We rent out small loading cells to turning shops. The cells come back knocked about, full of coolant mist and fine chips, and go out again within days. We need a pneumatic two-jaw angular gripper with a built-in swivel, to pick a round blank out of the lathe, turn it end for end and put it back. We would take 600 a year. This is a premium product: a unit that keeps working matters more to us than a low price.

The blanks are 33 mm in diameter, lie across the gripper and weigh up to 0.77 kg. Each jaw must swing open 90°, so that the gripper can back straight off. The head must turn 180°, and on some stations 90°, with end positions we can trim by a few degrees. Air is 6 bar, at times 8. At 6 bar we want at least 0.5 Nm of swivel torque, a half turn in 0.35 s and full opening in 0.3 s. If the air fails, the blank must not drop.

Shut, the unit with its swivel air fittings must turn inside a column 75 mm square and 200 mm tall. Open, it has a clear circle of 200 mm. It may weigh 0.7 kg with fingers. The head must take 960 N pushed straight towards the base and 10 Nm of tilt at its bearings, and each jaw 150 N lengthways.

It bolts to our plates by its base: four M4 on 35 × 20 mm and two 3 mm dowels 35 mm apart. Some cells hold it by the back instead, with two M3 screws 42 mm and two 3 mm dowels 48 mm above the base, both pairs 35 mm apart. Air comes by 4 mm tube to M5 threads. We fit 4 mm round magnetic sensors for both ends of both motions. Our fitters must be able to change fingers and jaws with hand tools.

We understand you have a general precision shop, with the usual outside suppliers for castings, mouldings, sheet metal, profiles, grinding, heat treatment, plating, seals and bearings.

## Design

Three demands pull against each other: a slim column, a half turn with real torque, and a grip that outlives the air supply. The blank weighs 0.77 × 9.81 = 7.6 N. In the worst attitude its own axis is vertical, and only friction holds it.

**Keeping the air out of the turning head**

If the grip cylinder sits in the head, two air lines must cross the turning joint, through rotary seals or flexing hoses. In a rental cell those will be the first things to fail. I put both cylinders in the fixed body, one above the other, and send a thin grip rod up through the middle of the swivel drive. The rod turns with the head, and no hose moves.

For the swivel I first consider a rack and pinion. With a 5 mm pinion radius, half a turn takes 16 mm of travel. Add about 26 mm of rack, two 8 mm pistons and end caps, and the body is some 66 mm wide. It would fit the column, but it wastes mass. A piston acting as the nut on a steep thread lies on the axis, so the body can be 42 × 28 mm.

The thread has three starts and a 24 mm lead, so 12 mm of stroke gives 180°. A round bore of 22 mm leaves 3 mm walls in that 28 mm depth, but after friction it gives only about 0.4 Nm, and it still needs a key against rotation. I stretch the bore into an oval, 27 × 22 mm. That gives 490 − 28 (rod) = 462 mm², or 277 N at 6 bar. The oval also stops the piston turning.

With a tenth off for seal drag, 250 N × 24/(2π) mm = 0.95 Nm. I estimate losses of 0.18 Nm in the flanks, 0.05 in the guide band and 0.16 in the other seals and the bearings, which leaves 0.56 Nm. Plain O-rings would eat the margin, so the three large moving seals run on PTFE caps.

The piston is phosphor bronze on a 42CrMo4 shaft. At the bottom of the stroke only 6.2 mm of the 9 mm nut is engaged, and the flanks carry about 7 MPa. Grease reaches the thread through a plugged hole in each narrow side.

**Carrying the head**

Two sealed angular contact bearings, 12 × 21 × 5 mm, stand back to back either side of a 1 mm lip in the housing. Their load centres are 13.7 mm apart, so 10 Nm asks 730 N of each. A push of 960 N goes through the upper outer ring into the lip's 62 mm² face, at 15 MPa. A ground spacer between the inner rings sets the preload. A rim on the housing's neck runs in a groove of the turning plate and keeps chips off the bearings.

The turning plate is centred on the shaft's round, driven by two flats and pulled down by a bronze hollow screw, which also guides the grip rod. A hardened dog on the plate strikes M4 trim screws 17 mm from the axis, so 3° of trim is about 0.9 mm of screw. A second dog in the front seat makes the turn 90°.

**A grip that outlives the air**

The grip cylinder is 20 mm in bore. Shutting, it has 286 mm², so 172 N at 6 bar and about 155 N after the seals. A rack turning the jaws through 90° in a 15 mm stroke has a 9.5 mm pinion radius. That is 78 N × 9.5 mm = 0.74 Nm a jaw, or 15 N at a finger 50 mm out. At a friction of 0.1 the pair holds about 3 N along the blank, against the 7.6 N needed. It also lets go when the air does.

A toggle does better. A crosshead on the rod pushes two links outward against the jaws' heels, 8 mm below the pivots. The jaw torque rises from 0.56 Nm at 30° of opening to 3.3 Nm at 1°. Shut, the links stand 0.7° short of level, where the crosshead lands on the hollow screw. With 3 mm pins, 8.5 mm links and a friction of 0.1, the links hold themselves up to 2 × 0.1 × 1.5/8.5 rad = 2°. The jaws therefore stay locked without air, yet never go over centre, and air opens them again.

A locked toggle grips only if something springs. The fingers carry 140° Vs that, shut and empty, stand 0.56 mm too close on each side for a 33 mm bar. I expect pin and pivot play to use 0.36 mm of that. The other 0.2 mm springs the jaw, for an estimated 100 N. Tolerances alone would move this by ±0.2 mm, so the force could lie anywhere from 0 to 200 N. A steel shim behind each finger takes them up: 0.3 mm thick at mid tolerance, and chosen between 0.1 and 0.5 mm in steps of 0.05 mm. One step on one finger moves the force by 12.5 N. I still size the toggle for 200 N: 200 × 50.5/8 = 1,260 N in a link and 1,460 N on a pivot. Two bushes, 4 mm in bore and 8 mm long, carry that at 23 MPa.

The full 90° takes 14.8 mm of rod travel. An M6 screw with a polyurethane buffer, in a bridge over the side plates, stops the rod and sets the opening.

**Making 600 a year**

A die-casting tool for the housings is hard to pay back at this number, and bores, seats and drillings would need machining anyway. I mill the housings from 6061 bar, hard anodise them and hone the cylinders on the coat. Every bore that a moving seal enters gets a shallow cone, and the mouths beside the air slots are wider than the seals. Turned pieces come from bar. Turning plate, side plates and fingers are 7075; crosshead and jaws are pre-hardened 42CrMo4; the links are hardened 100Cr6. The shims are cut from stainless spring steel foil. The one profile worth buying is the sensor plate, because its two C-slots run its full length.

Bearings, bushes, needle rollers, magnets, seals and throttles are bought. The air runs in drillings, from M5 ports on the front or plugged M3 ports in base and back. There is no cable inside.

**Putting it together and taking it apart**

The lower bearing goes up into the housing from below, followed by the shaft with the piston screwed on. Spacer and upper bearing follow from above. Only then is the magnet collar pressed into the piston, with the piston's crown against the end of the bore, so that force stays out of the bearings. Next come turning plate, partition, rod and lower housing, then the toggle, side plates and bridge. The fingers go on last, each over its shim.

Fingers come off with two M4 screws each. For the jaws, a fitter removes the bridge and a side plate; the link pins are then free to slide out, and each jaw leaves with its pivot pin. The shaft seal is not a hand-tool job, since the shaft must be pressed out of a bearing. That is the price of a shaft without play; whether the buyer's workshop has a press is still to be asked.

**Check against the request**

- Column: met. Fittings and turning fingers need 62 × 65 mm of the 75 × 75, and the height is 176 mm of 200.
- Open circle: met, about 170 mm of 200.
- Mass: met, 0.6 kg of 0.7 with fingers.
- Jaws 90° each, head 180° or 90°, trim: met by geometry. The 90° setting needs the second dog, as an extra for those stations.
- Swivel torque: 0.56 Nm against 0.5 rests on estimated friction. To be tested.
- Times: 12 mm at 41 mm/s is 0.29 s, and 14.8 mm at 60 mm/s is 0.25 s. To be tested with throttles and tube. The swivel has no cushion, and throttling a heavy blank down could cost the 0.35 s. The blow on grip, dog and trim screws must be worked out for 0.77 kg; if it is too hard, the stops need dampers.
- Holding 0.77 kg, with and without air: met by calculation, once the shims are set. Without them, the spring force would fall to nothing at the loose end of the tolerances, with the crosshead already on its stop. At the tight end, friction in the pins could stall the links at 6 bar before they lock. So each unit is shimmed to 100 N in a grip test, on a 33 mm bar split lengthways round a load cell. Half a shim step low, that is 94 N, and 2 × 0.1 × 94/cos 20° = 20 N stands against 7.6 N. The links ask most of the rod at about 2.3° from level: 506 N × tan(2.3° + 2°) = 38 N each, against 78 N at 6 bar. The jaw's spring is an estimate, so it is still to be tested that the shims reach 100 N on every unit. This is the design's weakest point. New fingers or jaws need setting too, and a blank 0.1 mm under size still takes about 27 N off, which leaves 14 N along the blank.
- 960 N and 10 Nm: the lip is safe, with 15 MPa on its face and about 45 MPa in bending from the push, against a yield of 275 MPa. The bearings' static rating and the hollow screw's clamping force at these loads are still to be confirmed.
- 150 N along a jaw: not shown yet. It acts at right angles to the grip load and raises a bush's load from 730 to 734 N. With that at mid-bush, the pivot pin bends at about 500 MPa beside a sharp shoulder. Its heat treatment and fatigue strength must be settled before release.
- 8 bar: the grip cylinder's floor is only 2 mm thick. To be proof tested.
- Mounting, M5 air and 4 mm sensors: the interfaces are met; switching through the wall is to be tested. The trim screws stand 0.5 mm proud of the back, so a carrier plate there must end below them; whether the buyer's plates do is still to be asked.
- Chips and coolant: open. The bearings are shielded, but their seals don't touch, so they need a trial in mist. The toggle is open at the sides and needs blowing out: a 0.2 mm chip under the crosshead keeps the links from locking. It needs a cover, which isn't in the model yet.
- Life and knocks: not shown. Wear of 0.01 mm in the pivot bushes moves each V by 0.01 × 58.5/8 = 0.07 mm and takes 37 N off the squeeze. Endurance and drop tests must set when to shim again.
- Jaws and fingers by hand tools: met for the exchange. Setting the squeeze afterwards takes the same key, a box of shims and the split test bar, both of which we supply. That a fitter can do it is still to be shown.
- Cost: not costed.

One more limit: set for full opening, the stroke screw ends just over 1 mm under the blank.

design.py (build123d, millimetres) builds the pieces and their assembly, and ends with product, the parts list, where each made piece names the folder of its shop programs. Its other words: bodies: what moves as one, the first standing still; joins: how the copies of a body hold; joints: a tree, each at 0 in the pose drawn; after: joints that move first; holds_by: the pair that keeps a setting, or hand, or load; flexible: thin and springy; stops: copies that meet at the end of a range; loops: pins that close a linkage; couples: gears, screws, belts and cables; cables: drawn only; order: each copy with the way it comes from, and how far; show: about six seconds of the product at work; stands: false if it is held, hung or bolted down; mounted: what a wall, door or bench holds; yearly: how many are made in a year; spec: the ratings, loads, sizes and flows of such a product; lead: screwed in along its way; drives: what moves each axis; tools: tool points with their payload; tolerances: datums, sizes and fits that matter, by piece. Part 1 of 3:

FILE: design.py
"""Pneumatic grip-and-swivel module: two toggle jaws (90 deg each) on a head that turns 180 deg."""
from dataclasses import dataclass
from math import asin, atan2, cos, degrees, hypot, radians, sin, sqrt, tan

from build123d import *


@dataclass(frozen=True)
class Drilling:
    """A hole as a drawing calls it out. Depths count from the face."""
    d: float            # finished diameter
    depth: float        # of that diameter
    pilot: float = 0    # drill under a thread or a reamer
    drilled: float = 0  # depth of the pilot
    pitch: float = 0    # of a thread
    lead: float = 0.2   # chamfer at the mouth
    head: tuple = ()    # counterbore: diameter, depth
    point: int = 140    # of the drill; 180 leaves a flat floor
    through: bool = False


# ---------------------------------------------------------------- general
EDGE = 0.3          # broken outside edges
LEAD = 0.3          # lead-in of bores, spigots and shaft ends
RUN = 0.06          # running clearance, off the moving part
SLIP = 0.02         # clearance of a locating fit
PRESS = 0.05        # interference of the magnet collar, h7 in H7: air pushes it out of its seat
FLAT_PLAY = 0.08    # across milled drive flats, off the shaft
PIN_SLOT_W, PIN_SLOT_TRAVEL = 3.04, 0.2                 # of two 3 pins, one locates in a reamed hole; the other only clocks, in a slot along their line
THICK_CORD, THICK_WIDTH = 1.5, 2.0                      # moving O-rings and their grooves
THIN_CORD, THIN_DEPTH, THIN_WIDTH = 1.0, 0.8, 1.4       # static O-rings and their grooves
CAP_T, CAP_W, CAP_DEPTH = 0.4, 1.9, 1.7                 # PTFE cap on a thick cord, and their groove: 13 % squeeze, 74 % fill
SEAL_LEAD, SEAL_LEAD_L = 0.35, 1.2                      # 16 deg cone over which a moving seal goes in
COAT_UM = 30                                            # hard anodising; half of it grows out of each wall
COAT_ROOM = COAT_UM / 1000                              # the cylinders are cut so much larger, and honed to size on the coat
COUNTERSUNK_HEAD_D, COUNTERSUNK_L = 6, 10               # DIN 7991 M3 x 10

# ---------------------------------------------------------------- body
BODY_W, BODY_D = 42, 28
LOWER_H = 27.5
DECK_H = 46                         # upper housing, from the joint face to the deck
NECK_D, NECK_H, NECK_CHAMFER, NECK_FILLET = 27, 8, 1.5, 2
UPPER_H = DECK_H + NECK_H
RIM_D, RIM_H, RIM_GAP = 23.2, 0.9, 0.3      # on the neck; it runs in a groove of the turning plate, a labyrinth over the bearings
RIDGE_Y = 4                         # front face of the ridge that carries the trim screws
TRIM_X, TRIM_Z, TRIM_LENGTH = 17, 49, 12    # the trim screws stand proud of the back; a plate that carries the module there ends below them
NUT_POCKET_R, NUT_POCKET_DEPTH = 5.5, 4     # behind the ridge

# Mounting faces: base 4 x M4 x 8 on 35 x 20 and 2 x 3 H7 x 5; wide face 2 x M3 (ISO 4762) and 2 x 3 H7 x 5
MOUNT_X, MOUNT_Y = 17.5, 10
CROSS_BOLT_Z, CROSS_PIN_Z = 14.5, 20.5
MOUNT_THREAD = Drilling(4, 8, 3.3, 10, 0.7)
PIN_HOLE = Drilling(3, 5.3, 2.8, 6)
CROSS_BOLT_HOLE = Drilling(3.4, BODY_D, head=(6, 3.4), lead=0, through=True)
TRIM_THREAD = Drilling(4, BODY_D / 2 - NUT_POCKET_DEPTH - RIDGE_Y, 3.3, pitch=0.7, through=True)

TIE_X, TIE_Y, TIE_LENGTH = 16, 4.8, 30      # four M2.5 screws tie the housings together
TIE_HOLE = Drilling(2.9, LOWER_H, head=(5, 3), lead=0, through=True)
TIE_THREAD = Drilling(2.5, 6.5, 2.05, 7.5, 0.45)
DOWEL_D, BODY_DOWEL_LENGTH = 3, 10          # across the housing joint

# ---------------------------------------------------------------- air: M5 ports, M3 alternate ports
GRIP_PORT_X, GRIP_PORT_Z = 12.5, 14
SWIVEL_PORT_X, SWIVEL_PORT_Z = 14, 5.5
BASE_PORT_X, BASE_PORT_Y = 9, 11.5  # alternate ports in base and back
REAR_PORT_X, REAR_PORT_Z = 11, 8
REAR_RISER = (12.3, 10.3)           # upright drillings of the swivel cylinder
FRONT_RISER = (-13.7, -8.8)
PLUG_LENGTH, BALL_D = 3, 2.5
AIR_PORT = Drilling(5, 5, 4.2, 6.3, 0.8, point=180)
GRIP_GALLERY = Drilling(3, 4, 2.5, 22, 0.5)
SHUT_RISER = Drilling(3, 4, 2.5, 24.4, 0.5)
OPEN_RISER = Drilling(3, 4, 2.5, 15.5, 0.5)
BASE_RISER = Drilling(3, 4, 2.5, 18, 0.5)
REAR_PORT = Drilling(3, 3.8, 2.5, 4.6, 0.5)
LONG_RISER = Drilling(2.5, 29.5, lead=0)
MIDDLE_RISER = Drilling(2, 23.8, lead=0)
SHORT_RISER = Drilling(2, 9.5, lead=0)
BALL_RISER = Drilling(BALL_D - 0.06, 2.5, 2.3, 22.5)    # meets the front riser from above; a pressed ball shuts it
CROSSING_SEAT = Drilling(4.5, 0.75, lead=0, point=180)  # O-ring 2.5 x 1 at the housing joint
SLANT_D, SLANT_DROP, SLANT_DEPTH = 2, 13.5, 11.5        # from the base ports to the crossings
AIR_SLOT_D, AIR_SLOT_H, AIR_SLOT_DEPTH = 12, 1.2, 2.9   # keyseat cuts from the bores into the risers
OPEN_SLOT_Z, SHUT_SLOT_Z = 3.3, 23.2
SWIVEL_PORT_AIM = -50               # direction of the slot to the right-hand port

# ---------------------------------------------------------------- grip cylinder: 20 bore, 9 cm3 a cycle
GRIP_BORE, GRIP_FLOOR = 20, 2
GRIP_MOUTH, GRIP_MOUTH_Z = GRIP_BORE + 2 * SEAL_LEAD, SHUT_SLOT_Z - 0.1     # wider than the seal, which passes the air slot untouched
ROD_BORE, ROD_WAY = 6, 6.2          # the hollow screw guides the rod; partition, swivel piston and shaft clear it
ROD_D = ROD_BORE - 0.04
ROD_THREAD_D, ROD_THREAD_PITCH, ROD_THREAD_L, ROD_RELIEF_D, ROD_RELIEF_L = 4, 0.7, 6.5, 3, 1.5
ROD_THREAD_CHAMFER = 0.5
ROD_FLATS, ROD_FLATS_L, ROD_FLATS_CUT, ROD_FLATS_R = 5, 1.5, 1.7, 8     # they run out at 20 deg, so the seals slide over them
ROD_END_THREAD = Drilling(3, 6.5, 2.5, 8, 0.5)
GRIP_PISTON_Z, GRIP_PISTON_H = 2.5, 6.7
GRIP_FOOT_D, GRIP_FOOT_H = 14, 1.3
GRIP_SEAL_Z = 2.2
GRIP_HUB_D, GRIP_MAGNET_D, MAGNET_H = 11, 18, 1.5
GRIP_SKIRT_TOP = GRIP_PISTON_H - MAGNET_H - 0.1
SPANNER_X = 4.5                     # two holes for a pin spanner
SPANNER_HOLE = Drilling(2, 2, lead=0)

# ---------------------------------------------------------------- swivel cylinder: oval 27 x 22, 11 cm3 a cycle
OVAL_W, OVAL_FLAT, OVAL_DEPTH = 22, 5, 38
OVAL_MOUTH, OVAL_MOUTH_Z = OVAL_W + 2 * SEAL_LEAD, SWIVEL_PORT_Z + AIR_SLOT_H / 2 + 0.1     # wider than the seal, which passes the air slots untouched
RECESS_W, FLANGE_H, SPIGOT_H = 23.4, 3, 3
PARTITION_FLOAT = 0.2               # the dowels alone locate the housings; the partition floats on its O-rings
FLANGE_W, RECESS_H = RECESS_W - PARTITION_FLOAT, FLANGE_H + 0.05
HELIX_LEAD, HELIX_STARTS, SWIVEL = 24, 3, 180       # steep square thread, greased: 7 MPa on its flanks at 6 bar
HELIX_PITCH = HELIX_LEAD / HELIX_STARTS
NUT_D, NUT_BORE, NUT_H, HELIX_PLAY = 12, 8.7, 9, 0.1        # the piston is the nut
SWIVEL_STROKE = HELIX_LEAD * SWIVEL / 360
PISTON_H, PISTON_OVERRUN, PISTON_GAP = 17.5, 0.5, 0.25      # overrun: for the trim; gap: only band and seal touch the wall
BAND_Z, BAND_W, BAND_T, BAND_CUT = 0.8, 4, 1.5, 1           # guide band, which takes the thread's torque at 7 MPa
PISTON_SEAL_Z, PISTON_BORE = 5.6, 12.4
COLLAR_SEAT_D, COLLAR_SEAT_H, COLLAR_H, COLLAR_FLOOR = 15.8, 4, 2.9, 3.1     # with the piston at the bore's end, the floor clears the shaft by 0.2
SWIVEL_MAGNET_D, SWIVEL_MAGNET_BORE = 20, 16
COLLAR_DROP = COLLAR_H + MAGNET_H + 0.1                     # under the piston; the spigot bottoms before the magnet is pinched
AIR_GROOVE_D, AIR_GROOVE_DEPTH, AIR_GROOVE_Z = 4, 1.2, 8.4
SIDE_Z = 33.5                       # side plugs above the joint face; the thread is greased through their holes
SIDE_BORE, SIDE_BORE_DEPTH, SIDE_THROAT = 8, 6.2, 6
CLIP_D, CLIP_T, CLIP_GROOVE_W, CLIP_DEPTH = 8.4, 0.8, 0.9, 0.9  # circlip DIN 472 8 x 0.8
SIDE_PLUG_H, SIDE_PLUG_NOSE, SIDE_PLUG_SEAL_Z = SIDE_BORE_DEPTH - CLIP_DEPTH - CLIP_GROOVE_W, 1, 1.2
PULLER_THREAD = Drilling(2.5, 2.8, 2.05, 3.8, 0.45, lead=0.3)

# ---------------------------------------------------------------- shaft and bearings: 2 x 71801 AC 2RZ, back to back
BEARING_ID, BEARING_OD, BEARING_W = 12, 21, 5
BEARING_SEAT, SHAFT_SEAT = BEARING_OD - 0.012, BEARING_ID + 0.006   # M6 and k5
LIP_D, LIP_H = 19, 1
LIP_Z = UPPER_H - BEARING_W - LIP_H
SHOULDER_D, SHOULDER_H = 14.6, 0.5  # bears on the inner rings only
CAM_D, CAM_ROOT_D, CAM_L = NUT_D - 0.2, NUT_BORE - 0.3, 19
CAM_RELIEF_D, CAM_RELIEF = CAM_ROOT_D - 0.2, 3
SEAL_BORE = 21.2                    # the lower bearing passes through it without touching
SEAL_COLLAR_D, SEAL_COLLAR_H = SEAL_BORE - 0.2, 4.2
SHAFT_SHOULDER = CAM_L + SEAL_COLLAR_H + SHOULDER_H
SHAFT_FLATS, SHAFT_FLATS_L, SHAFT_CORNER = 10.7, 6.5, 2
SHAFT_ROOM = 0.5                    # the flats' shoulder and the shaft's end clear the turning plate, which seats on the inner ring alone
SHAFT_L = SHAFT_SHOULDER + 2 * BEARING_W + LIP_H + SHAFT_FLATS_L - SHAFT_ROOM
GLAND_THREAD = Drilling(9, 5.2, 8.5, 7.5, 0.5, point=180)       # hollow screw, with the rod seal under it
GLAND_HEAD_D, GLAND_HEAD_H, GLAND_NOSE_D, GLAND_NOSE_L, GLAND_THREAD_L = 10.3, 3, 8.3, 1.2, 5.5
GLAND_SLOT_W, GLAND_SLOT_H = 1.5, 1.2

# ---------------------------------------------------------------- turning plate and stop dog
PLATE_H = 6
BLOCK_W, BLOCK_D, BLOCK_H = 38.6, 12, 7.5
BLOCK_RELIEF, BLOCK_RELIEF_Z, BLOCK_RELIEF_R = 1.2, 2.7, 1.5    # at both ends: the open fingers' feet stay clear to 94 deg
GLAND_SEAT_Z = 10.8
GLAND_HOLE = Drilling(9.1, BLOCK_H, lead=0, head=(10.5, PLATE_H + BLOCK_H - GLAND_SEAT_Z), through=True)
DOG_W, DOG_T, DOG_CORNER = 12, 7, 2
DOG_LEG_W, DOG_LEG_H, DOG_FILLET = 5, 8, 1.5
DOG_PIN_Y, DOG_PIN_LENGTH, DOG_SCREW_LENGTH = 4, 8, 10      # lengths and depths
DOG_THREAD = Drilling(2.5, 5.8, 2.05, 6.8, 0.45, lead=0.1)
DOG_SEAT_PIN = Drilling(DOWEL_D, 4.5, 2.8, 5.2, lead=0.1)
DOG_PIN_HOLE = Drilling(DOWEL_D, 3.8, 2.8, 4.4, lead=0.1)
DOG_SCREW_HOLE = Drilling(2.7, DOG_T, lead=0, head=(4.7, 1.9), through=True)

# ---------------------------------------------------------------- head
CHEEK_W, CHEEK_T, CHEEK_H, CHEEK_CHAMFER, PAD_H = 39, 8, 28.7, 1.7, 1
CHEEK_FOOT = 0.1                    # the side plates clear the turning plate, so their dowels alone locate them
PIVOT_X, PIVOT_Z = 15, 18.8         # above the turning plate
CHEEK_SCREW_X, CHEEK_SCREW_Z, CHEEK_SCREW_LENGTH = 13.4, 5, 22
CHEEK_DOWEL_X, CHEEK_DOWEL_Z, CHEEK_DOWEL_D, CHEEK_DOWEL_LENGTH = 17.5, 2.1, 2, 24
PIVOT_D, BUSH_D, PIVOT_PROUD = 4, 5.5, 1
PIVOT_HUB_D, PIVOT_PRESS = 4.5, 0.014       # the pin's middle, which the bushes shut in
BUSH_HOLE = Drilling(BUSH_D, CHEEK_T, 5.3, through=True)
CHEEK_SCREW_HOLE = Drilling(4.2, CHEEK_T, lead=0, head=(7.3, 3.1), through=True)
BLOCK_SCREW_HOLE = Drilling(4.2, BLOCK_D, lead=0, through=True)
CHEEK_THREAD = Drilling(4, 6.2, 3.3, 7.3, 0.7, point=180)
FRONT_DOWEL_HOLE = Drilling(CHEEK_DOWEL_D, CHEEK_T, 1.85, lead=0, through=True)
BLOCK_DOWEL_HOLE = Drilling(CHEEK_DOWEL_D, BLOCK_D, 1.85, lead=0, through=True)
REAR_DOWEL_HOLE = Drilling(CHEEK_DOWEL_D, 5.3, 1.85, 6)
FLAG_THREAD = Drilling(2.5, 4, 2.05, 5.5, 0.45, lead=0.15)      # in the pivots' ends, for switch flags

BRIDGE_W, BRIDGE_H, BRIDGE_EDGE, TONGUE_H = 10, 6.6, 0.2, 0.5
BRIDGE_SCREW_Y, BRIDGE_SCREW_LENGTH = 9.5, 12
BRIDGE_SCREW_HOLE = Drilling(4.3, BRIDGE_H, lead=0, head=(7.4, 4.2), through=True)
BRIDGE_THREAD = Drilling(4, 11, 3.3, 12.5, 0.7)
# Wound out for the full opening, the stroke screw ends 1.3 under a 33 bar and 0.3 under a 36 bar.
# Wound in for 1 deg, it still stands 3.3 deep in the lock nut, whose sleeve reaches down to it
LOCK_AF, LOCK_H, LOCK_COLLAR_D, LOCK_COLLAR_H = 10, 3, 9.8, 0.7
LOCK_SLEEVE_D, LOCK_SLEEVE_H = 7.8, 1.8     # sunk in the bridge
STROKE_THREAD = Drilling(6, BRIDGE_H + TONGUE_H, 5, pitch=1, head=(8, LOCK_SLEEVE_H + 0.2), through=True)
STROKE_SCREW_L, STROKE_SCREW_OUT, STROKE_CHAMFER = 21, 10.7, 0.7
STROKE_KEY, STROKE_KEY_DEPTH = 3, 3
KEY_PILOT = Drilling(STROKE_KEY, 4, lead=0)
BUFFER_D, BUFFER_H, STEM_H = 4.8, 2, 4
STEM_HOLE = Drilling(3, STEM_H, point=180)

# ---------------------------------------------------------------- toggle and jaws
ROLLER_D, ROLLER_L = 3, 11.8        # link pins: needle rollers DIN 5402 in H7 holes, shut in by the side plates
LINK_L, LINK_R, FORK_W = 8.5, 2.6, 6
LINK_PLAY = 0.04                    # in each eye; the eyes stand so much further apart than the pins, so the link pushes without lost motion
TOGGLE_ANGLE = 0.7                  # of the links with the jaws shut: a third of the pins' friction angle, so they lock
CROSS_X, CROSS_END, CROSS_UP, CROSS_DOWN, CROSS_CORNER, CROSS_FORK_X = 8, 2.8, 2.9, 3.1, 2.4, 4.8
CROSS_SCREW_HOLE = Drilling(3.2, CROSS_UP + CROSS_DOWN - ROD_FLATS_L, lead=1.5, through=True)
MOVING_W = BLOCK_D - 0.1            # jaws and crosshead, guided between the side plates
HEEL_X = CROSS_X + LINK_L * cos(radians(TOGGLE_ANGLE)) - PIVOT_X
HEEL_DROP, HEEL_R = 8, 3
JAW_OUT, JAW_IN, JAW_TOP = HEEL_X + HEEL_R, -5.2, 20.2
JAW_KNEE_Z, JAW_WAIST, JAW_WAIST_R = 3.5, (-3.5, 1), 4
FORK_ANGLE, FORK_ROOF = 30, 2.9     # the roof of the heel's fork: slope, and distance from the link pin
JAW_SWING = 90
SEAT_W, SEAT_X, SEAT_Z, SEAT_R = 8, 2, 4.2, 2       # finger seat 8 H7
FINGER_SCREW_Z, FINGER_SCREW_LENGTH = (8.4, 16.4), 16
FINGER_THREAD = Drilling(4, SEAT_X - JAW_IN, 3.3, pitch=0.7, through=True)

# ---------------------------------------------------------------- fingers, measured from the jaw's pivot
FINGER_BACK, FINGER_FOOT, FINGER_T, FINGER_STEP_Z = 15, 4.4, 8.4, 21.7
FINGER_KNEE_Z, FINGER_KNEE_R, FINGER_TIP_L, FINGER_TIP_R = 54, 10, 7.3, 1.5
VEE_X, VEE_Z, VEE_ANGLE, VEE_R, VEE_UP, VEE_DOWN = 2, 50.5, 20, 3, 17.6, 20.4
NOSE_Z, NOSE_R, THROAT_R = 26.2, 1, 3
VEE_PAD_T, VEE_PAD_W, VEE_PAD_DOWN, VEE_PAD_R, VEE_PAD_CORNER = 12, 3.5, 17.2, 10, 1
TANG_CHAMFER, TANG_CHAMFER_L = 1.2, 3               # clears the seat's corners
SHIM_T, SHIM_W = 0.3, 7.8           # behind each finger; chosen from 0.1 to 0.5, so that the locked jaws squeeze a 33 bar with 100 N
FINGER_FACE = SEAT_X + SHIM_T
FINGER_HOLE = Drilling(4.3, FINGER_BACK - FINGER_FACE, lead=0, head=(7.3, 4.1), through=True)
SHIM_HOLE = Drilling(4.3, SHIM_T, lead=0, through=True)

# ---------------------------------------------------------------- sensor plate: two C-slots for 4 mm round sensors
RAIL_T, RAIL_H, RAIL_SHOULDER_Z, RAIL_STEM_W, RAIL_FILLET = 5, 68.2, 38.5, 10.8, 4
C_SLOT_X, C_SLOT_D, C_SLOT_MOUTH, C_SLOT_Y = 2.55, 4.2, 3.4, 3      # the sensor still slides in a profile that is 0.15 under size
RAIL_SCREW_Z = 59.4
RAIL_SCREW_HOLE = Drilling(3.2, RAIL_T, lead=1.5, through=True)
RAIL_ACCESS_HOLE = Drilling(6, RAIL_T, lead=0, point=180, through=True)
RAIL_THREAD = Drilling(3, 6, 2.5, 7.2, 0.5)

# ---------------------------------------------------------------- elbow throttle M5 for 4 mm tube
BANJO, BANJO_BALL, BANJO_WASHER = 10, 13.6, 1
BANJO_AXIS = BANJO_WASHER + BANJO / 2
OUTLET_D, OUTLET_L, TUBE_D = 9, 15, 4
THROTTLE_THREAD_L, THROTTLE_HEX, THROTTLE_HEX_H, THROTTLE_H = 3.5, 8, 3, 20.5
THROTTLE_FLANGE_D, THROTTLE_FLANGE_H = 9.4, 1.2
SLEEVE_D, SLEEVE_RING, SLEEVE_RING_Z = 6, 0.2, 1.8      # the needle's sleeve, and the ring rolled in behind its tip

# ---------------------------------------------------------------- heights above the base, jaws shut, piston up
PLATE_Z = LOWER_H + UPPER_H + SHOULDER_H
HEAD_Z = PLATE_Z + PLATE_H
JAW_Z = HEAD_Z + PIVOT_Z
HEEL_Z = JAW_Z - HEEL_DROP
CROSS_Z = HEEL_Z + LINK_L * sin(radians(TOGGLE_ANGLE))
BRIDGE_Z = HEAD_Z + CHEEK_H + PAD_H
STROKE_SCREW_Z = BRIDGE_Z + BRIDGE_H + STROKE_SCREW_OUT - STROKE_SCREW_L
PISTON_Z = LOWER_H + OVAL_DEPTH - PISTON_OVERRUN - PISTON_H
LOWER_BEARING_Z = LOWER_H + LIP_Z - BEARING_W
SHAFT_Z = LOWER_BEARING_Z - SHAFT_SHOULDER
ROD_Z = GRIP_PISTON_Z + GRIP_PISTON_H
ROD_L = CROSS_Z - CROSS_DOWN + ROD_FLATS_L - ROD_Z
GLAND_L = PLATE_Z + GLAND_SEAT_Z - (SHAFT_Z + SHAFT_L - GLAND_THREAD.drilled + THICK_WIDTH)

OUTWARD = {"+X": (1, 0, 0), "-X": (-1, 0, 0), "+Y": (0, 1, 0), "-Y": (0, -1, 0), "+Z": (0, 0, 1), "-Z": (0, 0, -1)}
ON_FACE = (Align.CENTER, Align.CENTER, Align.MIN)
UNDER_FACE = (Align.CENTER, Align.CENTER, Align.MAX)


def grip_stroke(jaw_angle):
    """How far the rod has risen when each jaw has opened by that angle."""
    a = radians(jaw_angle)
    heel_x = PIVOT_X + HEEL_X * cos(a) - HEEL_DROP * sin(a)
    heel_z = JAW_Z - HEEL_X * sin(a) - HEEL_DROP * cos(a)
    return heel_z + sqrt(LINK_L ** 2 - (heel_x - CROSS_X) ** 2) - CROSS_Z


def pair(x, y, z):
    """A point and its mirror image, left and right."""
    return [(-x, y, z), (x, y, z)]


def four(x, y, z):
    return [(-x, -y, z), (x, -y, z), (x, y, z), (-x, y, z)]


def polar(origin, length, angle):
    return origin[0] + length * cos(radians(angle)), origin[1] + length * sin(radians(angle))


# ================================================================ features that many pieces share
def half_section(points):
    """The (radius, z) outline of a turned piece, ready to revolve about Z."""
    with BuildSketch(Plane.XZ) as section:
        with BuildLine():
            Polyline(*points, close=True)
        make_face()
    return section.sketch


def rounded_outline(corners):
    """A flat outline through (u, v) or (u, v, corner radius)."""
    with BuildSketch() as outline:
        with BuildLine():
            Polyline(*[c[:2] for c in corners], close=True)
        make_face()
        for u, v, radius in (c for c in corners if len(c) == 3):
            fillet(outline.vertices().sort_by_distance((u, v, 0))[0], radius)
    return outline.sketch


def oval(width):
    """The swivel cylinder's section, at that width."""
    with BuildSketch() as outline:
        SlotCenterToCenter(OVAL_FLAT, width)
    return outline.sketch


def across_y(outline, y):
    """An (x, z) outline, stood up in the plane at y; its normal is -Y."""
    return Plane.XZ.offset(-y) * outline


def drill(hole, face, points):
    """Cuts a Drilling into the piece being built, at points on the face that looks that way."""
    r, core = hole.d / 2, (hole.pilot or hole.d) / 2
    if hole.head:
        mouth = [(hole.head[0] / 2, 0), (hole.head[0] / 2, -hole.head[1]), (r, -hole.head[1])]
    else:
        mouth = [(r + hole.lead, 0), (r, -hole.lead)] if hole.lead else [(r, 0)]
    if hole.through:
        end = [(r, -hole.depth - 0.5), (0, -hole.depth - 0.5)]
    else:
        bottom = hole.drilled or hole.depth
        step = [(core, -hole.depth), (core, -bottom)] if hole.pilot else []
        end = [(r, -hole.depth), *step, (0, -bottom - round(core / tan(radians(hole.point / 2)), 3))]
    with BuildPart(mode=Mode.PRIVATE) as cutter:
        revolve(half_section([(0, 0), *mouth, *end]), Axis.Z)
    with Locations(*[Plane(p, z_dir=OUTWARD[face]) for p in points]):
        add(cutter.part, mode=Mode.SUBTRACT)


def lead_in(d, face, points, size=LEAD):
    """Chamfers the mouths of round holes."""
    with Locations(*[Plane(p, z_dir=OUTWARD[face]) for p in points]):
        Cone(d / 2, d / 2 + size, size, align=UNDER_FACE, mode=Mode.SUBTRACT)


def groove(d, floor_d, z, width):
    """The four corners of an O-ring groove in a (radius, z) outline, from z upward."""
    return [(d / 2, z), (floor_d / 2, z), (floor_d / 2, z + width), (d / 2, z + width)]


def rod_way(z0, z1, seal_z):
    """The rod's bore from z0 up to z1, with lead-ins and the groove of its O-ring."""
    r = ROD_WAY / 2
    return [(r + LEAD, z0), (r, z0 + LEAD), *groove(ROD_WAY, GLAND_THREAD.pilot, seal_z, THICK_WIDTH), (r, z1 - LEAD), (r + LEAD, z1)]


def bar_outline(d, z0, z1, edge=LEAD):
    """The outside of a round from z0 up to z1, chamfered at both ends."""
    return [(d / 2 - edge, z0), (d / 2, z0 + edge), (d / 2, z1 - edge), (d / 2 - edge, z1)]


def cut_helix(inner_d, outer_d, width, z0, z1, phase):
    """Cuts the steep thread's right-hand grooves from z0 to z1; the middle of one crosses +X at the height phase."""
    start = z0 - width
    with BuildPart(mode=Mode.PRIVATE) as cutter:
        with BuildLine():
            Helix(HELIX_LEAD, z1 + width - start, inner_d / 2, center=(0, 0, start))
        with BuildSketch(Plane.XZ):
            with Locations((inner_d / 2, start)):
                Rectangle((outer_d - inner_d) / 2, width, align=(Align.MIN, Align.CENTER))
        sweep(is_frenet=True)
        split(bisect_by=Plane.XY.offset(z1), keep=Keep.BOTTOM)
    with PolarLocations(0, HELIX_STARTS, (start - phase) * 360 / HELIX_LEAD):
        add(cutter.part, mode=Mode.SUBTRACT)


# ================================================================ fixed body
LOWER_BASE_HOLES = [
    (MOUNT_THREAD, four(MOUNT_X, MOUNT_Y, 0)),
    (PIN_HOLE, pair(MOUNT_X, 0, 0)),
    (TIE_HOLE, four(TIE_X, TIE_Y, 0)),
    (OPEN_RISER, [(-GRIP_PORT_X, 0, 0)]),
    (SHUT_RISER, [(GRIP_PORT_X, 0, 0)]),
    (BASE_RISER, pair(BASE_PORT_X, BASE_PORT_Y, 0)),
]
CROSSINGS = [*pair(*REAR_RISER, LOWER_H), (*FRONT_RISER, LOWER_H)]
LOWER_TOP_HOLES = [(PIN_HOLE, [(MOUNT_X, 0, LOWER_H)]), (CROSSING_SEAT, CROSSINGS)]
GRIP_PORTS = pair(GRIP_PORT_X, -BODY_D / 2, GRIP_PORT_Z)
GRIP_REAR_PORTS = pair(GRIP_PORT_X, BODY_D / 2, GRIP_PORT_Z)
SLANT_DRILLINGS = [(top, (Vector(foot) - Vector(top)).normalized())
                   for top, foot in zip(CROSSINGS, pair(BASE_PORT_X, BASE_PORT_Y, LOWER_H - SLANT_DROP))]
GRIP_SLOT_X = (GRIP_BORE - AIR_SLOT_D) / 2 + AIR_SLOT_DEPTH
GRIP_AIR_SLOTS = [(-GRIP_SLOT_X, 0, OPEN_SLOT_Z), (GRIP_SLOT_X, 0, SHUT_SLOT_Z)]


def body_outline():
    with BuildSketch() as outline:
        Rectangle(BODY_W, BODY_D)
        chamfer(outline.vertices(), EDGE)
    return outline.sketch


def dowel_slot():
    """For the left dowel, in the joint face."""
    with BuildSketch() as outline:
        with Locations((-MOUNT_X, 0)):
            SlotCenterToCenter(2 * PIN_SLOT_TRAVEL, PIN_SLOT_W)
    return outline.sketch


def make_lower_housing():
    """The grip cylinder. Origin: middle of the base. The left port opens the jaws, the right one shuts them."""
    with BuildPart() as housing:
        extrude(body_outline(), LOWER_H)
        revolve(half_section([(0, GRIP_FLOOR), (GRIP_BORE / 2, GRIP_FLOOR), (GRIP_BORE / 2, GRIP_MOUTH_Z - SEAL_LEAD_L), (GRIP_MOUTH / 2, GRIP_MOUTH_Z),
                              (GRIP_MOUTH / 2, LOWER_H), (0, LOWER_H)]), Axis.Z, mode=Mode.SUBTRACT)
        lead_in(GRIP_MOUTH, "+Z", [(0, 0, LOWER_H)])
        for hole, points in LOWER_BASE_HOLES:
            drill(hole, "-Z", points)
        for hole, points in LOWER_TOP_HOLES:
            drill(hole, "+Z", points)
        extrude(Plane.XY.offset(LOWER_H) * dowel_slot(), -PIN_HOLE.depth, mode=Mode.SUBTRACT)
        slot_mouth = housing.faces().sort_by(Axis.Z)[-1].inner_wires().sort_by(Axis.X)[0]
        chamfer(slot_mouth.edges(), PIN_HOLE.lead)
        drill(AIR_PORT, "-Y", GRIP_PORTS)
        drill(GRIP_GALLERY, "+Y", GRIP_REAR_PORTS)
        with Locations(*[Plane(top, z_dir=along) for top, along in SLANT_DRILLINGS]):
            Cylinder(SLANT_D / 2, SLANT_DEPTH, align=ON_FACE, mode=Mode.SUBTRACT)
        with Locations(*GRIP_AIR_SLOTS):
            Cylinder(AIR_SLOT_D / 2, AIR_SLOT_H, align=ON_FACE, mode=Mode.SUBTRACT)
    return housing.part


SWIVEL_PORTS = pair(SWIVEL_PORT_X, -BODY_D / 2, SWIVEL_PORT_Z)
SWIVEL_REAR_PORTS = pair(REAR_PORT_X, BODY_D / 2, REAR_PORT_Z)
UPPER_JOINT_HOLES = [
    (PIN_HOLE, pair(MOUNT_X, 0, 0)),
    (TIE_THREAD, four(TIE_X, TIE_Y, 0)),
    (LONG_RISER, [(-REAR_RISER[0], REAR_RISER[1], 0)]),
    (MIDDLE_RISER, [(*FRONT_RISER, 0)]),
    (SHORT_RISER, [(*REAR_RISER, 0)]),
]
UPPER_DECK_HOLES = [(BALL_RISER, [(*FRONT_RISER, DECK_H)])]
UPPER_FRONT_HOLES = [
    (AIR_PORT, SWIVEL_PORTS),
    (CROSS_BOLT_HOLE, pair(MOUNT_X, -BODY_D / 2, CROSS_BOLT_Z)),
    (RAIL_THREAD, pair(MOUNT_X, -BODY_D / 2, RAIL_SCREW_Z - LOWER_H)),
]
TRIM_SEATS = pair(TRIM_X, BODY_D / 2 - NUT_POCKET_DEPTH, TRIM_Z)
UPPER_REAR_HOLES = [(REAR_PORT, SWIVEL_REAR_PORTS), (PIN_HOLE, pair(MOUNT_X, BODY_D / 2, CROSS_PIN_Z)), (TRIM_THREAD, TRIM_SEATS)]
REAR_AIM = degrees(atan2(REAR_RISER[1], REAR_RISER[0] - OVAL_FLAT / 2))
FRONT_AIM = degrees(atan2(FRONT_RISER[1], FRONT_RISER[0] + OVAL_FLAT / 2))
SWIVEL_SLOT_R = (OVAL_W - AIR_SLOT_D) / 2 + AIR_SLOT_DEPTH
SWIVEL_AIR_SLOTS = [    # the right-hand pair feeds the room under the piston, the left-hand pair the room above it
    (*polar((OVAL_FLAT / 2, 0), SWIVEL_SLOT_R, SWIVEL_PORT_AIM), SWIVEL_PORT_Z - AIR_SLOT_H / 2),
    (*polar((OVAL_FLAT / 2, 0), SWIVEL_SLOT_R, REAR_AIM), SWIVEL_PORT_Z - AIR_SLOT_H / 2),
    (*polar((-OVAL_FLAT / 2, 0), SWIVEL_SLOT_R, 180 - REAR_AIM), LONG_RISER.depth - AIR_SLOT_H),
    (*polar((-OVAL_FLAT / 2, 0), SWIVEL_SLOT_R, FRONT_AIM), OVAL_DEPTH - AIR_SLOT_H),
]


def neck_outline(width=BODY_W):
    """The round neck and the ridge behind it."""
    with BuildSketch() as outline:
        with Locations((0, RIDGE_Y)):
            Rectangle(width, BODY_D / 2 - RIDGE_Y, align=(Align.CENTER, Align.MIN))
        Circle(NECK_D / 2)
        fillet([v for v in outline.vertices() if abs(v.Y - RIDGE_Y) < 0.01 and abs(v.X) < NECK_D / 2], NECK_FILLET)
    return outline.sketch


def nut_pockets():
    """Room for the trim screws' lock nuts, in (x, z); open to the top and the sides."""
    with BuildSketch() as outline:
        reach = 2 * NUT_POCKET_R
        with Locations(*[(side * (TRIM_X + reach - NUT_POCKET_R), TRIM_Z + reach - NUT_POCKET_R) for side in (-1, 1)]):
            RectangleRounded(2 * reach, 2 * reach, NUT_POCKET_R)
    return outline.sketch


def make_upper_housing():
    """The oval swivel cylinder and the bearing neck. Origin: middle of the joint face."""
    with BuildPart() as housing:
        extrude(Plane.XY.offset(DECK_H) * neck_outline(), NECK_H)
        top = housing.edges().group_by(Axis.Z)[-1]
        chamfer([e for e in top if e.center().Y < RIDGE_Y + 0.01], NECK_CHAMFER)
        Box(BODY_W, BODY_D, DECK_H, align=ON_FACE)
        extrude(body_outline(), UPPER_H, mode=Mode.INTERSECT)
        with Locations((0, 0, UPPER_H)):
            Cylinder(RIM_D / 2, RIM_H, align=ON_FACE)
        # Cylinder with its mouth, and the recess that holds the partition
        extrude(oval(RECESS_W), RECESS_H, mode=Mode.SUBTRACT)
        extrude(oval(OVAL_MOUTH), OVAL_MOUTH_Z, mode=Mode.SUBTRACT)
        extrude(oval(OVAL_W), OVAL_DEPTH, mode=Mode.SUBTRACT)
        for z, width, size, length in ((0, RECESS_W, LEAD, LEAD), (OVAL_MOUTH_Z, OVAL_W, SEAL_LEAD, SEAL_LEAD_L)):
            loft([Plane.XY.offset(z) * oval(width + 2 * size), Plane.XY.offset(z + length) * oval(width)], ruled=True, mode=Mode.SUBTRACT)
        # Seal bore and both bearing seats, with the lip between them
        seat, rim_top = BEARING_SEAT / 2, UPPER_H + RIM_H
        revolve(half_section([(0, OVAL_DEPTH), (SEAL_BORE / 2 + SEAL_LEAD, OVAL_DEPTH), (SEAL_BORE / 2, OVAL_DEPTH + SEAL_LEAD_L), (SEAL_BORE / 2, LIP_Z - BEARING_W),
                              (seat, LIP_Z - BEARING_W), *groove(BEARING_SEAT, LIP_D, LIP_Z, LIP_H),
                              (seat, rim_top - LEAD), (seat + LEAD, rim_top), (0, rim_top)]), Axis.Z, mode=Mode.SUBTRACT)
        # Greasing holes in the sides
        for face, point in zip(("-X", "+X"), pair(BODY_W / 2, 0, SIDE_Z)):
            with Locations(Plane(point, z_dir=OUTWARD[face])):
                Cylinder(SIDE_BORE / 2, SIDE_BORE_DEPTH, align=UNDER_FACE, mode=Mode.SUBTRACT)
                Cylinder(SIDE_THROAT / 2, BODY_W / 4, align=UNDER_FACE, mode=Mode.SUBTRACT)
                with Locations((0, 0, -CLIP_DEPTH)):
                    Cylinder(CLIP_D / 2, CLIP_GROOVE_W, align=UNDER_FACE, mode=Mode.SUBTRACT)
            lead_in(SIDE_BORE, face, [point])
        extrude(across_y(nut_pockets(), BODY_D / 2), NUT_POCKET_DEPTH, dir=(0, -1, 0), mode=Mode.SUBTRACT)
        for face, holes in (("-Z", UPPER_JOINT_HOLES), ("+Z", UPPER_DECK_HOLES), ("-Y", UPPER_FRONT_HOLES), ("+Y", UPPER_REAR_HOLES)):
            for hole, points in holes:
                drill(hole, face, points)
        with Locations(*SWIVEL_AIR_SLOTS):
            Cylinder(AIR_SLOT_D / 2, AIR_SLOT_H, align=ON_FACE, mode=Mode.SUBTRACT)
    return housing.part


SPIGOT_D = GRIP_MOUTH - PARTITION_FLOAT
SPIGOT_SEAL_Z, FLANGE_SEAL_Z = -(SPIGOT_H + THIN_WIDTH) / 2, (FLANGE_H - THIN_WIDTH) / 2
PARTITION_ROD_SEAL_Z = -THICK_WIDTH / 2


def make_partition():
    """Shuts the two cylinders off from each other and seals on the rod. Origin: on the joint face."""
    with BuildPart() as partition:
        extrude(oval(FLANGE_W), FLANGE_H)
        extrude(Plane.XY.offset(FLANGE_SEAL_Z) * (oval(RECESS_W + 2) - oval(RECESS_W - 2 * THIN_DEPTH)), THIN_WIDTH, mode=Mode.SUBTRACT)
        revolve(half_section([(0, -SPIGOT_H), *bar_outline(SPIGOT_D, -SPIGOT_H, 0)[:2],
                              *groove(SPIGOT_D, GRIP_MOUTH - 2 * THIN_DEPTH, SPIGOT_SEAL_Z, THIN_WIDTH), (SPIGOT_D / 2, 0), (0, 0)]), Axis.Z)
        revolve(half_section([(0, -SPIGOT_H), *rod_way(-SPIGOT_H, FLANGE_H, PARTITION_ROD_SEAL_Z), (0, FLANGE_H)]), Axis.Z, mode=Mode.SUBTRACT)
    return partition.part


SIDE_PLUG_D, SIDE_NOSE_D = SIDE_BORE - RUN, SIDE_THROAT - 0.2


def make_side_plug():
    """Shuts a greasing hole. Origin: on its shoulder, the outer face up."""
    with BuildPart() as plug:
        outside = bar_outline(SIDE_PLUG_D, 0, SIDE_PLUG_H)
        revolve(half_section([(0, -SIDE_PLUG_NOSE), (SIDE_NOSE_D / 2, -SIDE_PLUG_NOSE), (SIDE_NOSE_D / 2, 0), *outside[:2],
                              *groove(SIDE_PLUG_D, SIDE_BORE - 2 * THIN_DEPTH, SIDE_PLUG_SEAL_Z, THIN_WIDTH), *outside[2:], (0, SIDE_PLUG_H)]), Axis.Z)
        drill(PULLER_THREAD, "+Z", [(0, 0, SIDE_PLUG_H)])
    return plug.part


RAIL_HOLES = [(RAIL_SCREW_HOLE, pair(MOUNT_X, -RAIL_T, RAIL_SCREW_Z)), (RAIL_ACCESS_HOLE, pair(MOUNT_X, -RAIL_T, LOWER_H + CROSS_BOLT_Z))]


def rail_section():
    with BuildSketch() as section:
        Rectangle(BODY_W, RAIL_T, align=(Align.CENTER, Align.MAX))
        chamfer(section.vertices(), EDGE)
        with Locations((-C_SLOT_X, -C_SLOT_Y), (C_SLOT_X, -C_SLOT_Y)):
            Circle(C_SLOT_D / 2, mode=Mode.SUBTRACT)
            Rectangle(C_SLOT_MOUTH, RAIL_T, align=(Align.CENTER, Align.MAX), mode=Mode.SUBTRACT)
    return section.sketch


def rail_outline(width=BODY_W):
    """The T that leaves the ports free, in (x, z)."""
    half = [(RAIL_STEM_W / 2, 0), (RAIL_STEM_W / 2, RAIL_SHOULDER_Z, RAIL_FILLET), (width / 2, RAIL_SHOULDER_Z), (width / 2, RAIL_H)]
    return rounded_outline(half + [(-x, *rest) for x, *rest in half[::-1]])


def make_sensor_plate():
    """Carries up to four magnetic sensors in its C-slots. Origin: foot of its back."""
    with BuildPart() as plate:
        extrude(rail_section(), RAIL_H)
        extrude(across_y(rail_outline(), 0), RAIL_T, dir=(0, -1, 0), mode=Mode.INTERSECT)
        for hole, points in RAIL_HOLES:
            drill(hole, "-Y", points)
    return plate.part


# ================================================================ swivel drive
PISTON_W = OVAL_W - 2 * PISTON_GAP
BAND_OUTSIDE = OVAL_W - RUN
BAND_FLOOR = BAND_OUTSIDE - 2 * BAND_T
PISTON_GROOVES = [(BAND_FLOOR, BAND_Z, BAND_W), (OVAL_W - 2 * CAP_DEPTH, PISTON_SEAL_Z, THICK_WIDTH)]   # floor's width, from z, height
AIR_GROOVE_AT = polar((-OVAL_FLAT / 2, 0), (PISTON_W + AIR_GROOVE_D) / 2 - AIR_GROOVE_DEPTH, 180 - REAR_AIM)
NUT_Z, NUT_PHASE = PISTON_H - NUT_H, SHAFT_Z - PISTON_Z + HELIX_PITCH / 2
COLLAR_SEAT = [(COLLAR_SEAT_D / 2 + LEAD, 0), (COLLAR_SEAT_D / 2, LEAD), (COLLAR_SEAT_D / 2, COLLAR_SEAT_H), (PISTON_BORE / 2, COLLAR_SEAT_H), (PISTON_BORE / 2, NUT_Z)]
NUT_MOUTH = [(NUT_BORE / 2 + LEAD, PISTON_H), (NUT_BORE / 2, PISTON_H - LEAD)]


def make_swivel_piston():
    """Oval, so it cannot turn; the steep thread in its crown turns the shaft. Origin: middle of its underside."""
    with BuildPart() as piston:
        extrude(oval(PISTON_W), PISTON_H)
        chamfer(piston.edges().group_by(Axis.Z)[-1], LEAD)
        for floor, z, height in PISTON_GROOVES:
            extrude(Plane.XY.offset(z) * (oval(OVAL_W + 2) - oval(floor)), height, mode=Mode.SUBTRACT)
        revolve(half_section([(0, 0), *COLLAR_SEAT, (NUT_BORE / 2, NUT_Z), *NUT_MOUTH[::-1], (0, PISTON_H)]), Axis.Z, mode=Mode.SUBTRACT)
        cut_helix(NUT_BORE - 1, NUT_D, HELIX_PITCH / 2, NUT_Z, PISTON_H + 1, NUT_PHASE)
        with Locations((*AIR_GROOVE_AT, AIR_GROOVE_Z)):
            Cylinder(AIR_GROOVE_D / 2, PISTON_H, align=ON_FACE, mode=Mode.SUBTRACT)
    return piston.part


COLLAR_TOP = COLLAR_DROP + COLLAR_SEAT_H
COLLAR_SPIGOT_D = COLLAR_SEAT_D + PRESS
COLLAR_ROD_SEAL_Z = (COLLAR_FLOOR - THICK_WIDTH) / 2
COLLAR_OUTLINE = [*bar_outline(SWIVEL_MAGNET_D, 0, COLLAR_H), (COLLAR_SPIGOT_D / 2, COLLAR_H), *bar_outline(COLLAR_SPIGOT_D, 0, COLLAR_TOP)[2:]]


def make_magnet_collar():
    """A cup, pressed into the swivel piston with sealant: it shuts its bore, seals on the rod and keeps the ring magnet. Origin: its foot."""
    with BuildPart() as collar:
        revolve(half_section([*COLLAR_OUTLINE, (PISTON_BORE / 2, COLLAR_TOP), (PISTON_BORE / 2, COLLAR_FLOOR), (ROD_WAY / 2, COLLAR_FLOOR),
                              *rod_way(0, COLLAR_FLOOR, COLLAR_ROD_SEAL_Z)[-3::-1]]), Axis.Z)
    return collar.part


COLLAR_SEAL_Z = CAM_L + (SEAL_COLLAR_H - THICK_WIDTH) / 2
CAM_END = CAM_L - CAM_RELIEF


def shaft_flats(round_play=0.0, flat_play=0.0):
    """The rounds centre the turning plate, and the flats drive it."""
    with BuildSketch() as outline:
        Circle((BEARING_ID - round_play) / 2)
        Rectangle(2 * BEARING_ID, SHAFT_FLATS - flat_play, mode=Mode.INTERSECT)
        fillet([v for v in outline.vertices() if abs(v.Y) > 1], SHAFT_CORNER)
    return outline.sketch


def make_helix_shaft():
    """Hollow shaft with a steep right-hand thread and a seal collar. Origin: its lower end."""
    collar_top, flats_z = CAM_L + SEAL_COLLAR_H, SHAFT_L - SHAFT_FLATS_L
    collar = bar_outline(SEAL_COLLAR_D, CAM_L, collar_top)
    with BuildPart() as shaft:
        revolve(half_section([(0, 0), *bar_outline(CAM_D, 0, CAM_L)[:2], *groove(CAM_D, CAM_RELIEF_D, CAM_END, CAM_RELIEF)[:3], *collar[:2],
                              *groove(SEAL_COLLAR_D, SEAL_BORE - 2 * CAP_DEPTH, COLLAR_SEAL_Z, THICK_WIDTH), *collar[2:],
                              (SHOULDER_D / 2, collar_top), (SHOULDER_D / 2, SHAFT_SHOULDER), (SHAFT_SEAT / 2, SHAFT_SHOULDER),
                              *bar_outline(SHAFT_SEAT, 0, SHAFT_L)[2:], (0, SHAFT_L)]), Axis.Z)
        extrude(Plane.XY.offset(flats_z) * (oval(BEARING_OD) - shaft_flats(SLIP, FLAT_PLAY)), SHAFT_FLATS_L, mode=Mode.SUBTRACT)
        Hole(ROD_WAY / 2)
        lead_in(ROD_WAY, "-Z", [(0, 0, 0)])
        drill(GLAND_THREAD, "+Z", [(0, 0, SHAFT_L)])
        cut_helix(CAM_ROOT_D, CAM_D + 1, HELIX_PITCH / 2 + HELIX_PLAY, 0, CAM_END + 1, 0)
    return shaft.part


SPACER_BORE = 12.1


def make_bearing_spacer():
    """Between the inner rings; ground to suit the housing's lip, it sets the bearings' preload."""
    with BuildPart() as spacer:
        Cylinder(SHOULDER_D / 2, LIP_H, align=ON_FACE)
        Hole(SPACER_BORE / 2)
    return spacer.part


def make_hollow_screw():
    """Draws the turning plate onto the bearings, shuts the rod seal in and guides the rod. Origin: under its head."""
    r, nose_z = GLAND_THREAD.d / 2, GLAND_NOSE_L - GLAND_L
    with BuildPart() as screw:
        revolve(half_section([(0, -GLAND_L), (GLAND_NOSE_D / 2, -GLAND_L), (GLAND_NOSE_D / 2, nose_z), (r, nose_z + r - GLAND_NOSE_D / 2), (r, 0),
                              (GLAND_HEAD_D / 2, 0), *bar_outline(GLAND_HEAD_D, 0, GLAND_HEAD_H)[2:], (0, GLAND_HEAD_H)]), Axis.Z)
        Hole(ROD_BORE / 2)
        lead_in(ROD_BORE, "-Z", [(0, 0, -GLAND_L)])
        with Locations((0, 0, GLAND_HEAD_H)):
            Box(GLAND_SLOT_W, 2 * GLAND_HEAD_D, GLAND_SLOT_H, align=UNDER_FACE, mode=Mode.SUBTRACT)
    return screw.part


def dog_seat(face):
    """The three holes that take a stop dog: in the notch at -X, and spare ones for 90 deg in the long edges."""
    out = Vector(OUTWARD[face])
    middle, aside = out * (BODY_D / 2) + Vector(0, 0, PLATE_H / 2), out.cross(Vector(0, 0, DOG_PIN_Y))
    return [(DOG_THREAD, [tuple(middle)]), (DOG_SEAT_PIN, [tuple(middle - aside), tuple(middle + aside)])]


BLOCK_HOLES = [(BLOCK_SCREW_HOLE, pair(CHEEK_SCREW_X, -BLOCK_D / 2, PLATE_H + CHEEK_SCREW_Z)),
               (BLOCK_DOWEL_HOLE, pair(CHEEK_DOWEL_X, -BLOCK_D / 2, PLATE_H + CHEEK_DOWEL_Z))]


def dog_notch():
    """In (y, z), open downward."""
    half = DOG_W / 2
    return rounded_outline([(-half, -PLATE_H), (half, -PLATE_H), (half, PLATE_H, DOG_CORNER), (-half, PLATE_H, DOG_CORNER)])


RIM_GROOVE_D, RIM_GROOVE_H = RIM_D + 2 * RIM_GAP, RIM_H + RIM_GAP - SHOULDER_H


def block_relief(side):
    """In (x, z), open upward and outward."""
    x, z, top = side * (BLOCK_W / 2 - BLOCK_RELIEF), PLATE_H + BLOCK_RELIEF_Z, PLATE_H + BLOCK_H + 1
    return rounded_outline([(x, z, BLOCK_RELIEF_R), (side * BODY_W / 2, z), (side * BODY_W / 2, top), (x, top)])


def make_turning_plate():
    """Carries the head on its block. Origin: middle of its underside."""
    with BuildPart() as plate:
        extrude(body_outline(), PLATE_H)
        Cylinder(RIM_GROOVE_D / 2, RIM_GROOVE_H, align=ON_FACE, mode=Mode.SUBTRACT)
        with Locations((0, 0, -SHOULDER_H)):
            Cylinder(SHOULDER_D / 2, SHOULDER_H + RIM_GROOVE_H, align=ON_FACE)
        with Locations((0, 0, PLATE_H)):
            Box(BLOCK_W, BLOCK_D, BLOCK_H, align=ON_FACE)
        for side in (-1, 1):
            extrude(across_y(block_relief(side), 0), BLOCK_D, both=True, mode=Mode.SUBTRACT)
        extrude(Plane.XY.offset(-SHOULDER_H) * shaft_flats(), PLATE_H + SHOULDER_H, mode=Mode.SUBTRACT)
        chamfer(plate.faces().sort_by(Axis.Z)[0].inner_wires()[0].edges(), LEAD)
        drill(GLAND_HOLE, "+Z", [(0, 0, PLATE_H + BLOCK_H)])
        extrude(Plane.YZ.offset(-BODY_W / 2) * dog_notch(), DOG_T, dir=(1, 0, 0), mode=Mode.SUBTRACT)
        for face in ("-X", "-Y", "+Y"):
            for hole, points in dog_seat(face):
                drill(hole, face, points)
        for hole, points in BLOCK_HOLES:
            drill(hole, "-Y", points)
    return plate.part


DOG_PIN_POINTS = [(0, side * DOG_PIN_Y, 0) for side in (-1, 1)]

def dog_outline(leg_w=DOG_LEG_W):
    """In (y, z), about its screw."""
    half, top, leg = DOG_W / 2 - 0.05, PLATE_H / 2 - 0.05, leg_w / 2
    side = [(leg, -PLATE_H / 2 - DOG_LEG_H), (leg, -top, DOG_FILLET), (half, -top), (half, top, DOG_CORNER)]
    return rounded_outline(side + [(-y, *rest) for y, *rest in side[::-1]])


def dog_slot():
    """For the rear pin, in (y, z); it runs out at the side, inside the plate's notch."""
    with BuildSketch() as outline:
        with Locations((DOG_PIN_Y - PIN_SLOT_TRAVEL + DOG_W / 2, 0)):
            SlotCenterToCenter(DOG_W, PIN_SLOT_W)
    return outline.sketch


def make_stop_dog():
    """Its leg meets a trim screw at each end of the swivel. Origin: on its seat face, at the screw."""
    with BuildPart() as dog:
        extrude(Plane.YZ * dog_outline(), DOG_T, dir=(-1, 0, 0))
        drill(DOG_SCREW_HOLE, "-X", [(-DOG_T, 0, 0)])
        drill(DOG_PIN_HOLE, "+X", DOG_PIN_POINTS[:1])
        extrude(Plane.YZ * dog_slot(), DOG_PIN_HOLE.depth, dir=(-1, 0, 0), mode=Mode.SUBTRACT)
    return dog.part


# ================================================================ grip drive
GRIP_PISTON_D = GRIP_BORE - 0.1
GRIP_HUB = GRIP_HUB_D - RUN
PISTON_THREAD = Drilling(ROD_THREAD_D, GRIP_PISTON_H, 3.3, pitch=ROD_THREAD_PITCH, through=True)


def make_grip_piston():
    """Origin: its foot."""
    skirt = bar_outline(GRIP_PISTON_D, GRIP_FOOT_H, GRIP_SKIRT_TOP)
    with BuildPart() as piston:
        revolve(half_section([(0, 0), (GRIP_FOOT_D / 2, 0), (GRIP_FOOT_D / 2, GRIP_FOOT_H), *skirt[:2],
                              *groove(GRIP_PISTON_D, GRIP_BORE - 2 * CAP_DEPTH, GRIP_SEAL_Z, THICK_WIDTH), *skirt[2:],
                              (GRIP_HUB / 2, GRIP_SKIRT_TOP), *bar_outline(GRIP_HUB, 0, GRIP_PISTON_H)[2:], (0, GRIP_PISTON_H)]), Axis.Z)
        drill(PISTON_THREAD, "+Z", [(0, 0, GRIP_PISTON_H)])
        drill(SPANNER_HOLE, "-Z", pair(SPANNER_X, 0, 0))
    return piston.part


ROD_NOSE = [(ROD_D / 2, ROD_L - SEAL_LEAD_L), (ROD_D / 2 - SEAL_LEAD, ROD_L)]
ROD_FLAT_X, ROD_FLAT_FOOT = (ROD_FLATS - FLAT_PLAY) / 2, ROD_L - ROD_FLATS_CUT - ROD_FLATS_R


def make_grip_rod():
    """Runs through partition, swivel piston and shaft, and turns with the head. Origin: on the piston."""
    tip = bar_outline(ROD_THREAD_D, -ROD_THREAD_L, -ROD_RELIEF_L, ROD_THREAD_CHAMFER)
    with BuildPart() as rod:
        revolve(half_section([(0, -ROD_THREAD_L), *tip[:2], (ROD_THREAD_D / 2, -ROD_RELIEF_L), (ROD_RELIEF_D / 2, -ROD_RELIEF_L), (ROD_RELIEF_D / 2, 0),
                              (ROD_D / 2, 0), *ROD_NOSE, (0, ROD_L)]), Axis.Z)
        for side in (-1, 1):
            flat, clear = side * ROD_FLAT_X, side * (ROD_FLAT_X + 2 * ROD_FLATS_R)
            outline = rounded_outline([(flat, ROD_FLAT_FOOT, ROD_FLATS_R), (clear, ROD_FLAT_FOOT), (clear, ROD_L + 1), (flat, ROD_L + 1)])
            extrude(across_y(outline, 0), ROD_D, both=True, mode=Mode.SUBTRACT)
        drill(ROD_END_THREAD, "+Z", [(0, 0, ROD_L)])
    return rod.part


def crosshead_outline():
    """In (x, z), about the line of its pins."""
    with BuildSketch() as outline:
        with Locations((0, (CROSS_UP - CROSS_DOWN) / 2)):
            RectangleRounded(2 * (CROSS_X + CROSS_END), CROSS_UP + CROSS_DOWN, CROSS_CORNER)
    return outline.sketch


ROLLER_SEAT = Drilling(ROLLER_D, MOVING_W, 2.8, through=True)


def make_crosshead():
    """Forked at both ends for the links; the side plates guide it."""
    with BuildPart() as crosshead:
        extrude(across_y(crosshead_outline(), 0), MOVING_W / 2, both=True)
        with Locations(*pair(CROSS_FORK_X + CROSS_X, 0, 0)):
            Box(2 * CROSS_X, FORK_W, 2 * CROSS_X, mode=Mode.SUBTRACT)
        with Locations((0, 0, -CROSS_DOWN)):
            Box(ROD_FLATS, BLOCK_D, ROD_FLATS_L, align=ON_FACE, mode=Mode.SUBTRACT)
        drill(ROLLER_SEAT, "-Y", pair(CROSS_X, -MOVING_W / 2, 0))
        drill(CROSS_SCREW_HOLE, "+Z", [(0, 0, CROSS_UP)])
    return crosshead.part


LINK_T = FORK_W - 0.2
LINK_EYE = Drilling(ROLLER_D + LINK_PLAY, LINK_T, 2.8, through=True)
LINK_EYES = [(-LINK_PLAY / 2, -LINK_T / 2, 0), (LINK_L + LINK_PLAY / 2, -LINK_T / 2, 0)]


def link_outline():
    with BuildSketch() as outline:
        with Locations((LINK_L / 2, 0)):
            SlotCenterToCenter(LINK_L, 2 * LINK_R)
    return outline.sketch


def make_toggle_link():
    """Origin: its pin in the crosshead."""
    with BuildPart() as link:
        extrude(across_y(link_outline(), 0), LINK_T / 2, both=True)
        drill(LINK_EYE, "-Y", LINK_EYES)
    return link.part


HEEL = (HEEL_X, -HEEL_DROP)
PIVOT_SEAT = Drilling(PIVOT_HUB_D, MOVING_W, 4.2, through=True)
JAW_HOLES = [(PIVOT_SEAT, [(0, -MOVING_W / 2, 0)]), (ROLLER_SEAT, [(HEEL_X, -MOVING_W / 2, -HEEL_DROP)])]
FINGER_THREADS = [(SEAT_X, 0, z) for z in FINGER_SCREW_Z]


def jaw_outline():
    """In (x, z), about the pivot."""
    to_waist = (JAW_WAIST[0] - HEEL[0], JAW_WAIST[1] - HEEL[1])
    tangent = polar(HEEL, HEEL_R, degrees(atan2(to_waist[1], to_waist[0])) + 90 - degrees(asin(HEEL_R / hypot(*to_waist))))
    with BuildSketch() as outline:
        with BuildLine():
            Polyline((JAW_OUT, -HEEL_DROP), (JAW_OUT, JAW_TOP), (JAW_IN, JAW_TOP), (JAW_IN, JAW_KNEE_Z), JAW_WAIST, tangent)
            ThreePointArc(tangent, polar(HEEL, HEEL_R, -90), (JAW_OUT, -HEEL_DROP))
        make_face()
        fillet(outline.vertices().sort_by_distance((*JAW_WAIST, 0))[0], JAW_WAIST_R)
    return outline.sketch


def seat_outline():
    """The finger's seat in (y, z), open upward."""
    half, top = SEAT_W / 2, JAW_TOP + SEAT_W
    return rounded_outline([(-half, SEAT_Z, SEAT_R), (half, SEAT_Z, SEAT_R), (half, top), (-half, top)])


def make_jaw():
    """Origin: its pivot; +X is outward."""
    roof = polar(HEEL, FORK_ROOF, 90 - FORK_ANGLE)
    with BuildPart() as jaw:
        extrude(across_y(jaw_outline(), 0), MOVING_W / 2, both=True)
        with Locations(Location((roof[0], 0, roof[1]), (0, FORK_ANGLE, 0))):
            Box(3 * HEEL_DROP, FORK_W, HEEL_DROP, align=UNDER_FACE, mode=Mode.SUBTRACT)
        extrude(Plane.YZ.offset(SEAT_X) * seat_outline(), JAW_OUT, dir=(1, 0, 0), mode=Mode.SUBTRACT)
        for hole, points in JAW_HOLES:
            drill(hole, "-Y", points)
        drill(FINGER_THREAD, "+X", FINGER_THREADS)
    return jaw.part


JOURNAL_D = PIVOT_D - 0.04
PIVOT_FROM, PIVOT_TO, PIVOT_SHOULDER, PIVOT_EDGE = -BODY_D / 2, BODY_D / 2 + PIVOT_PROUD, MOVING_W / 2 - 0.1, 0.15
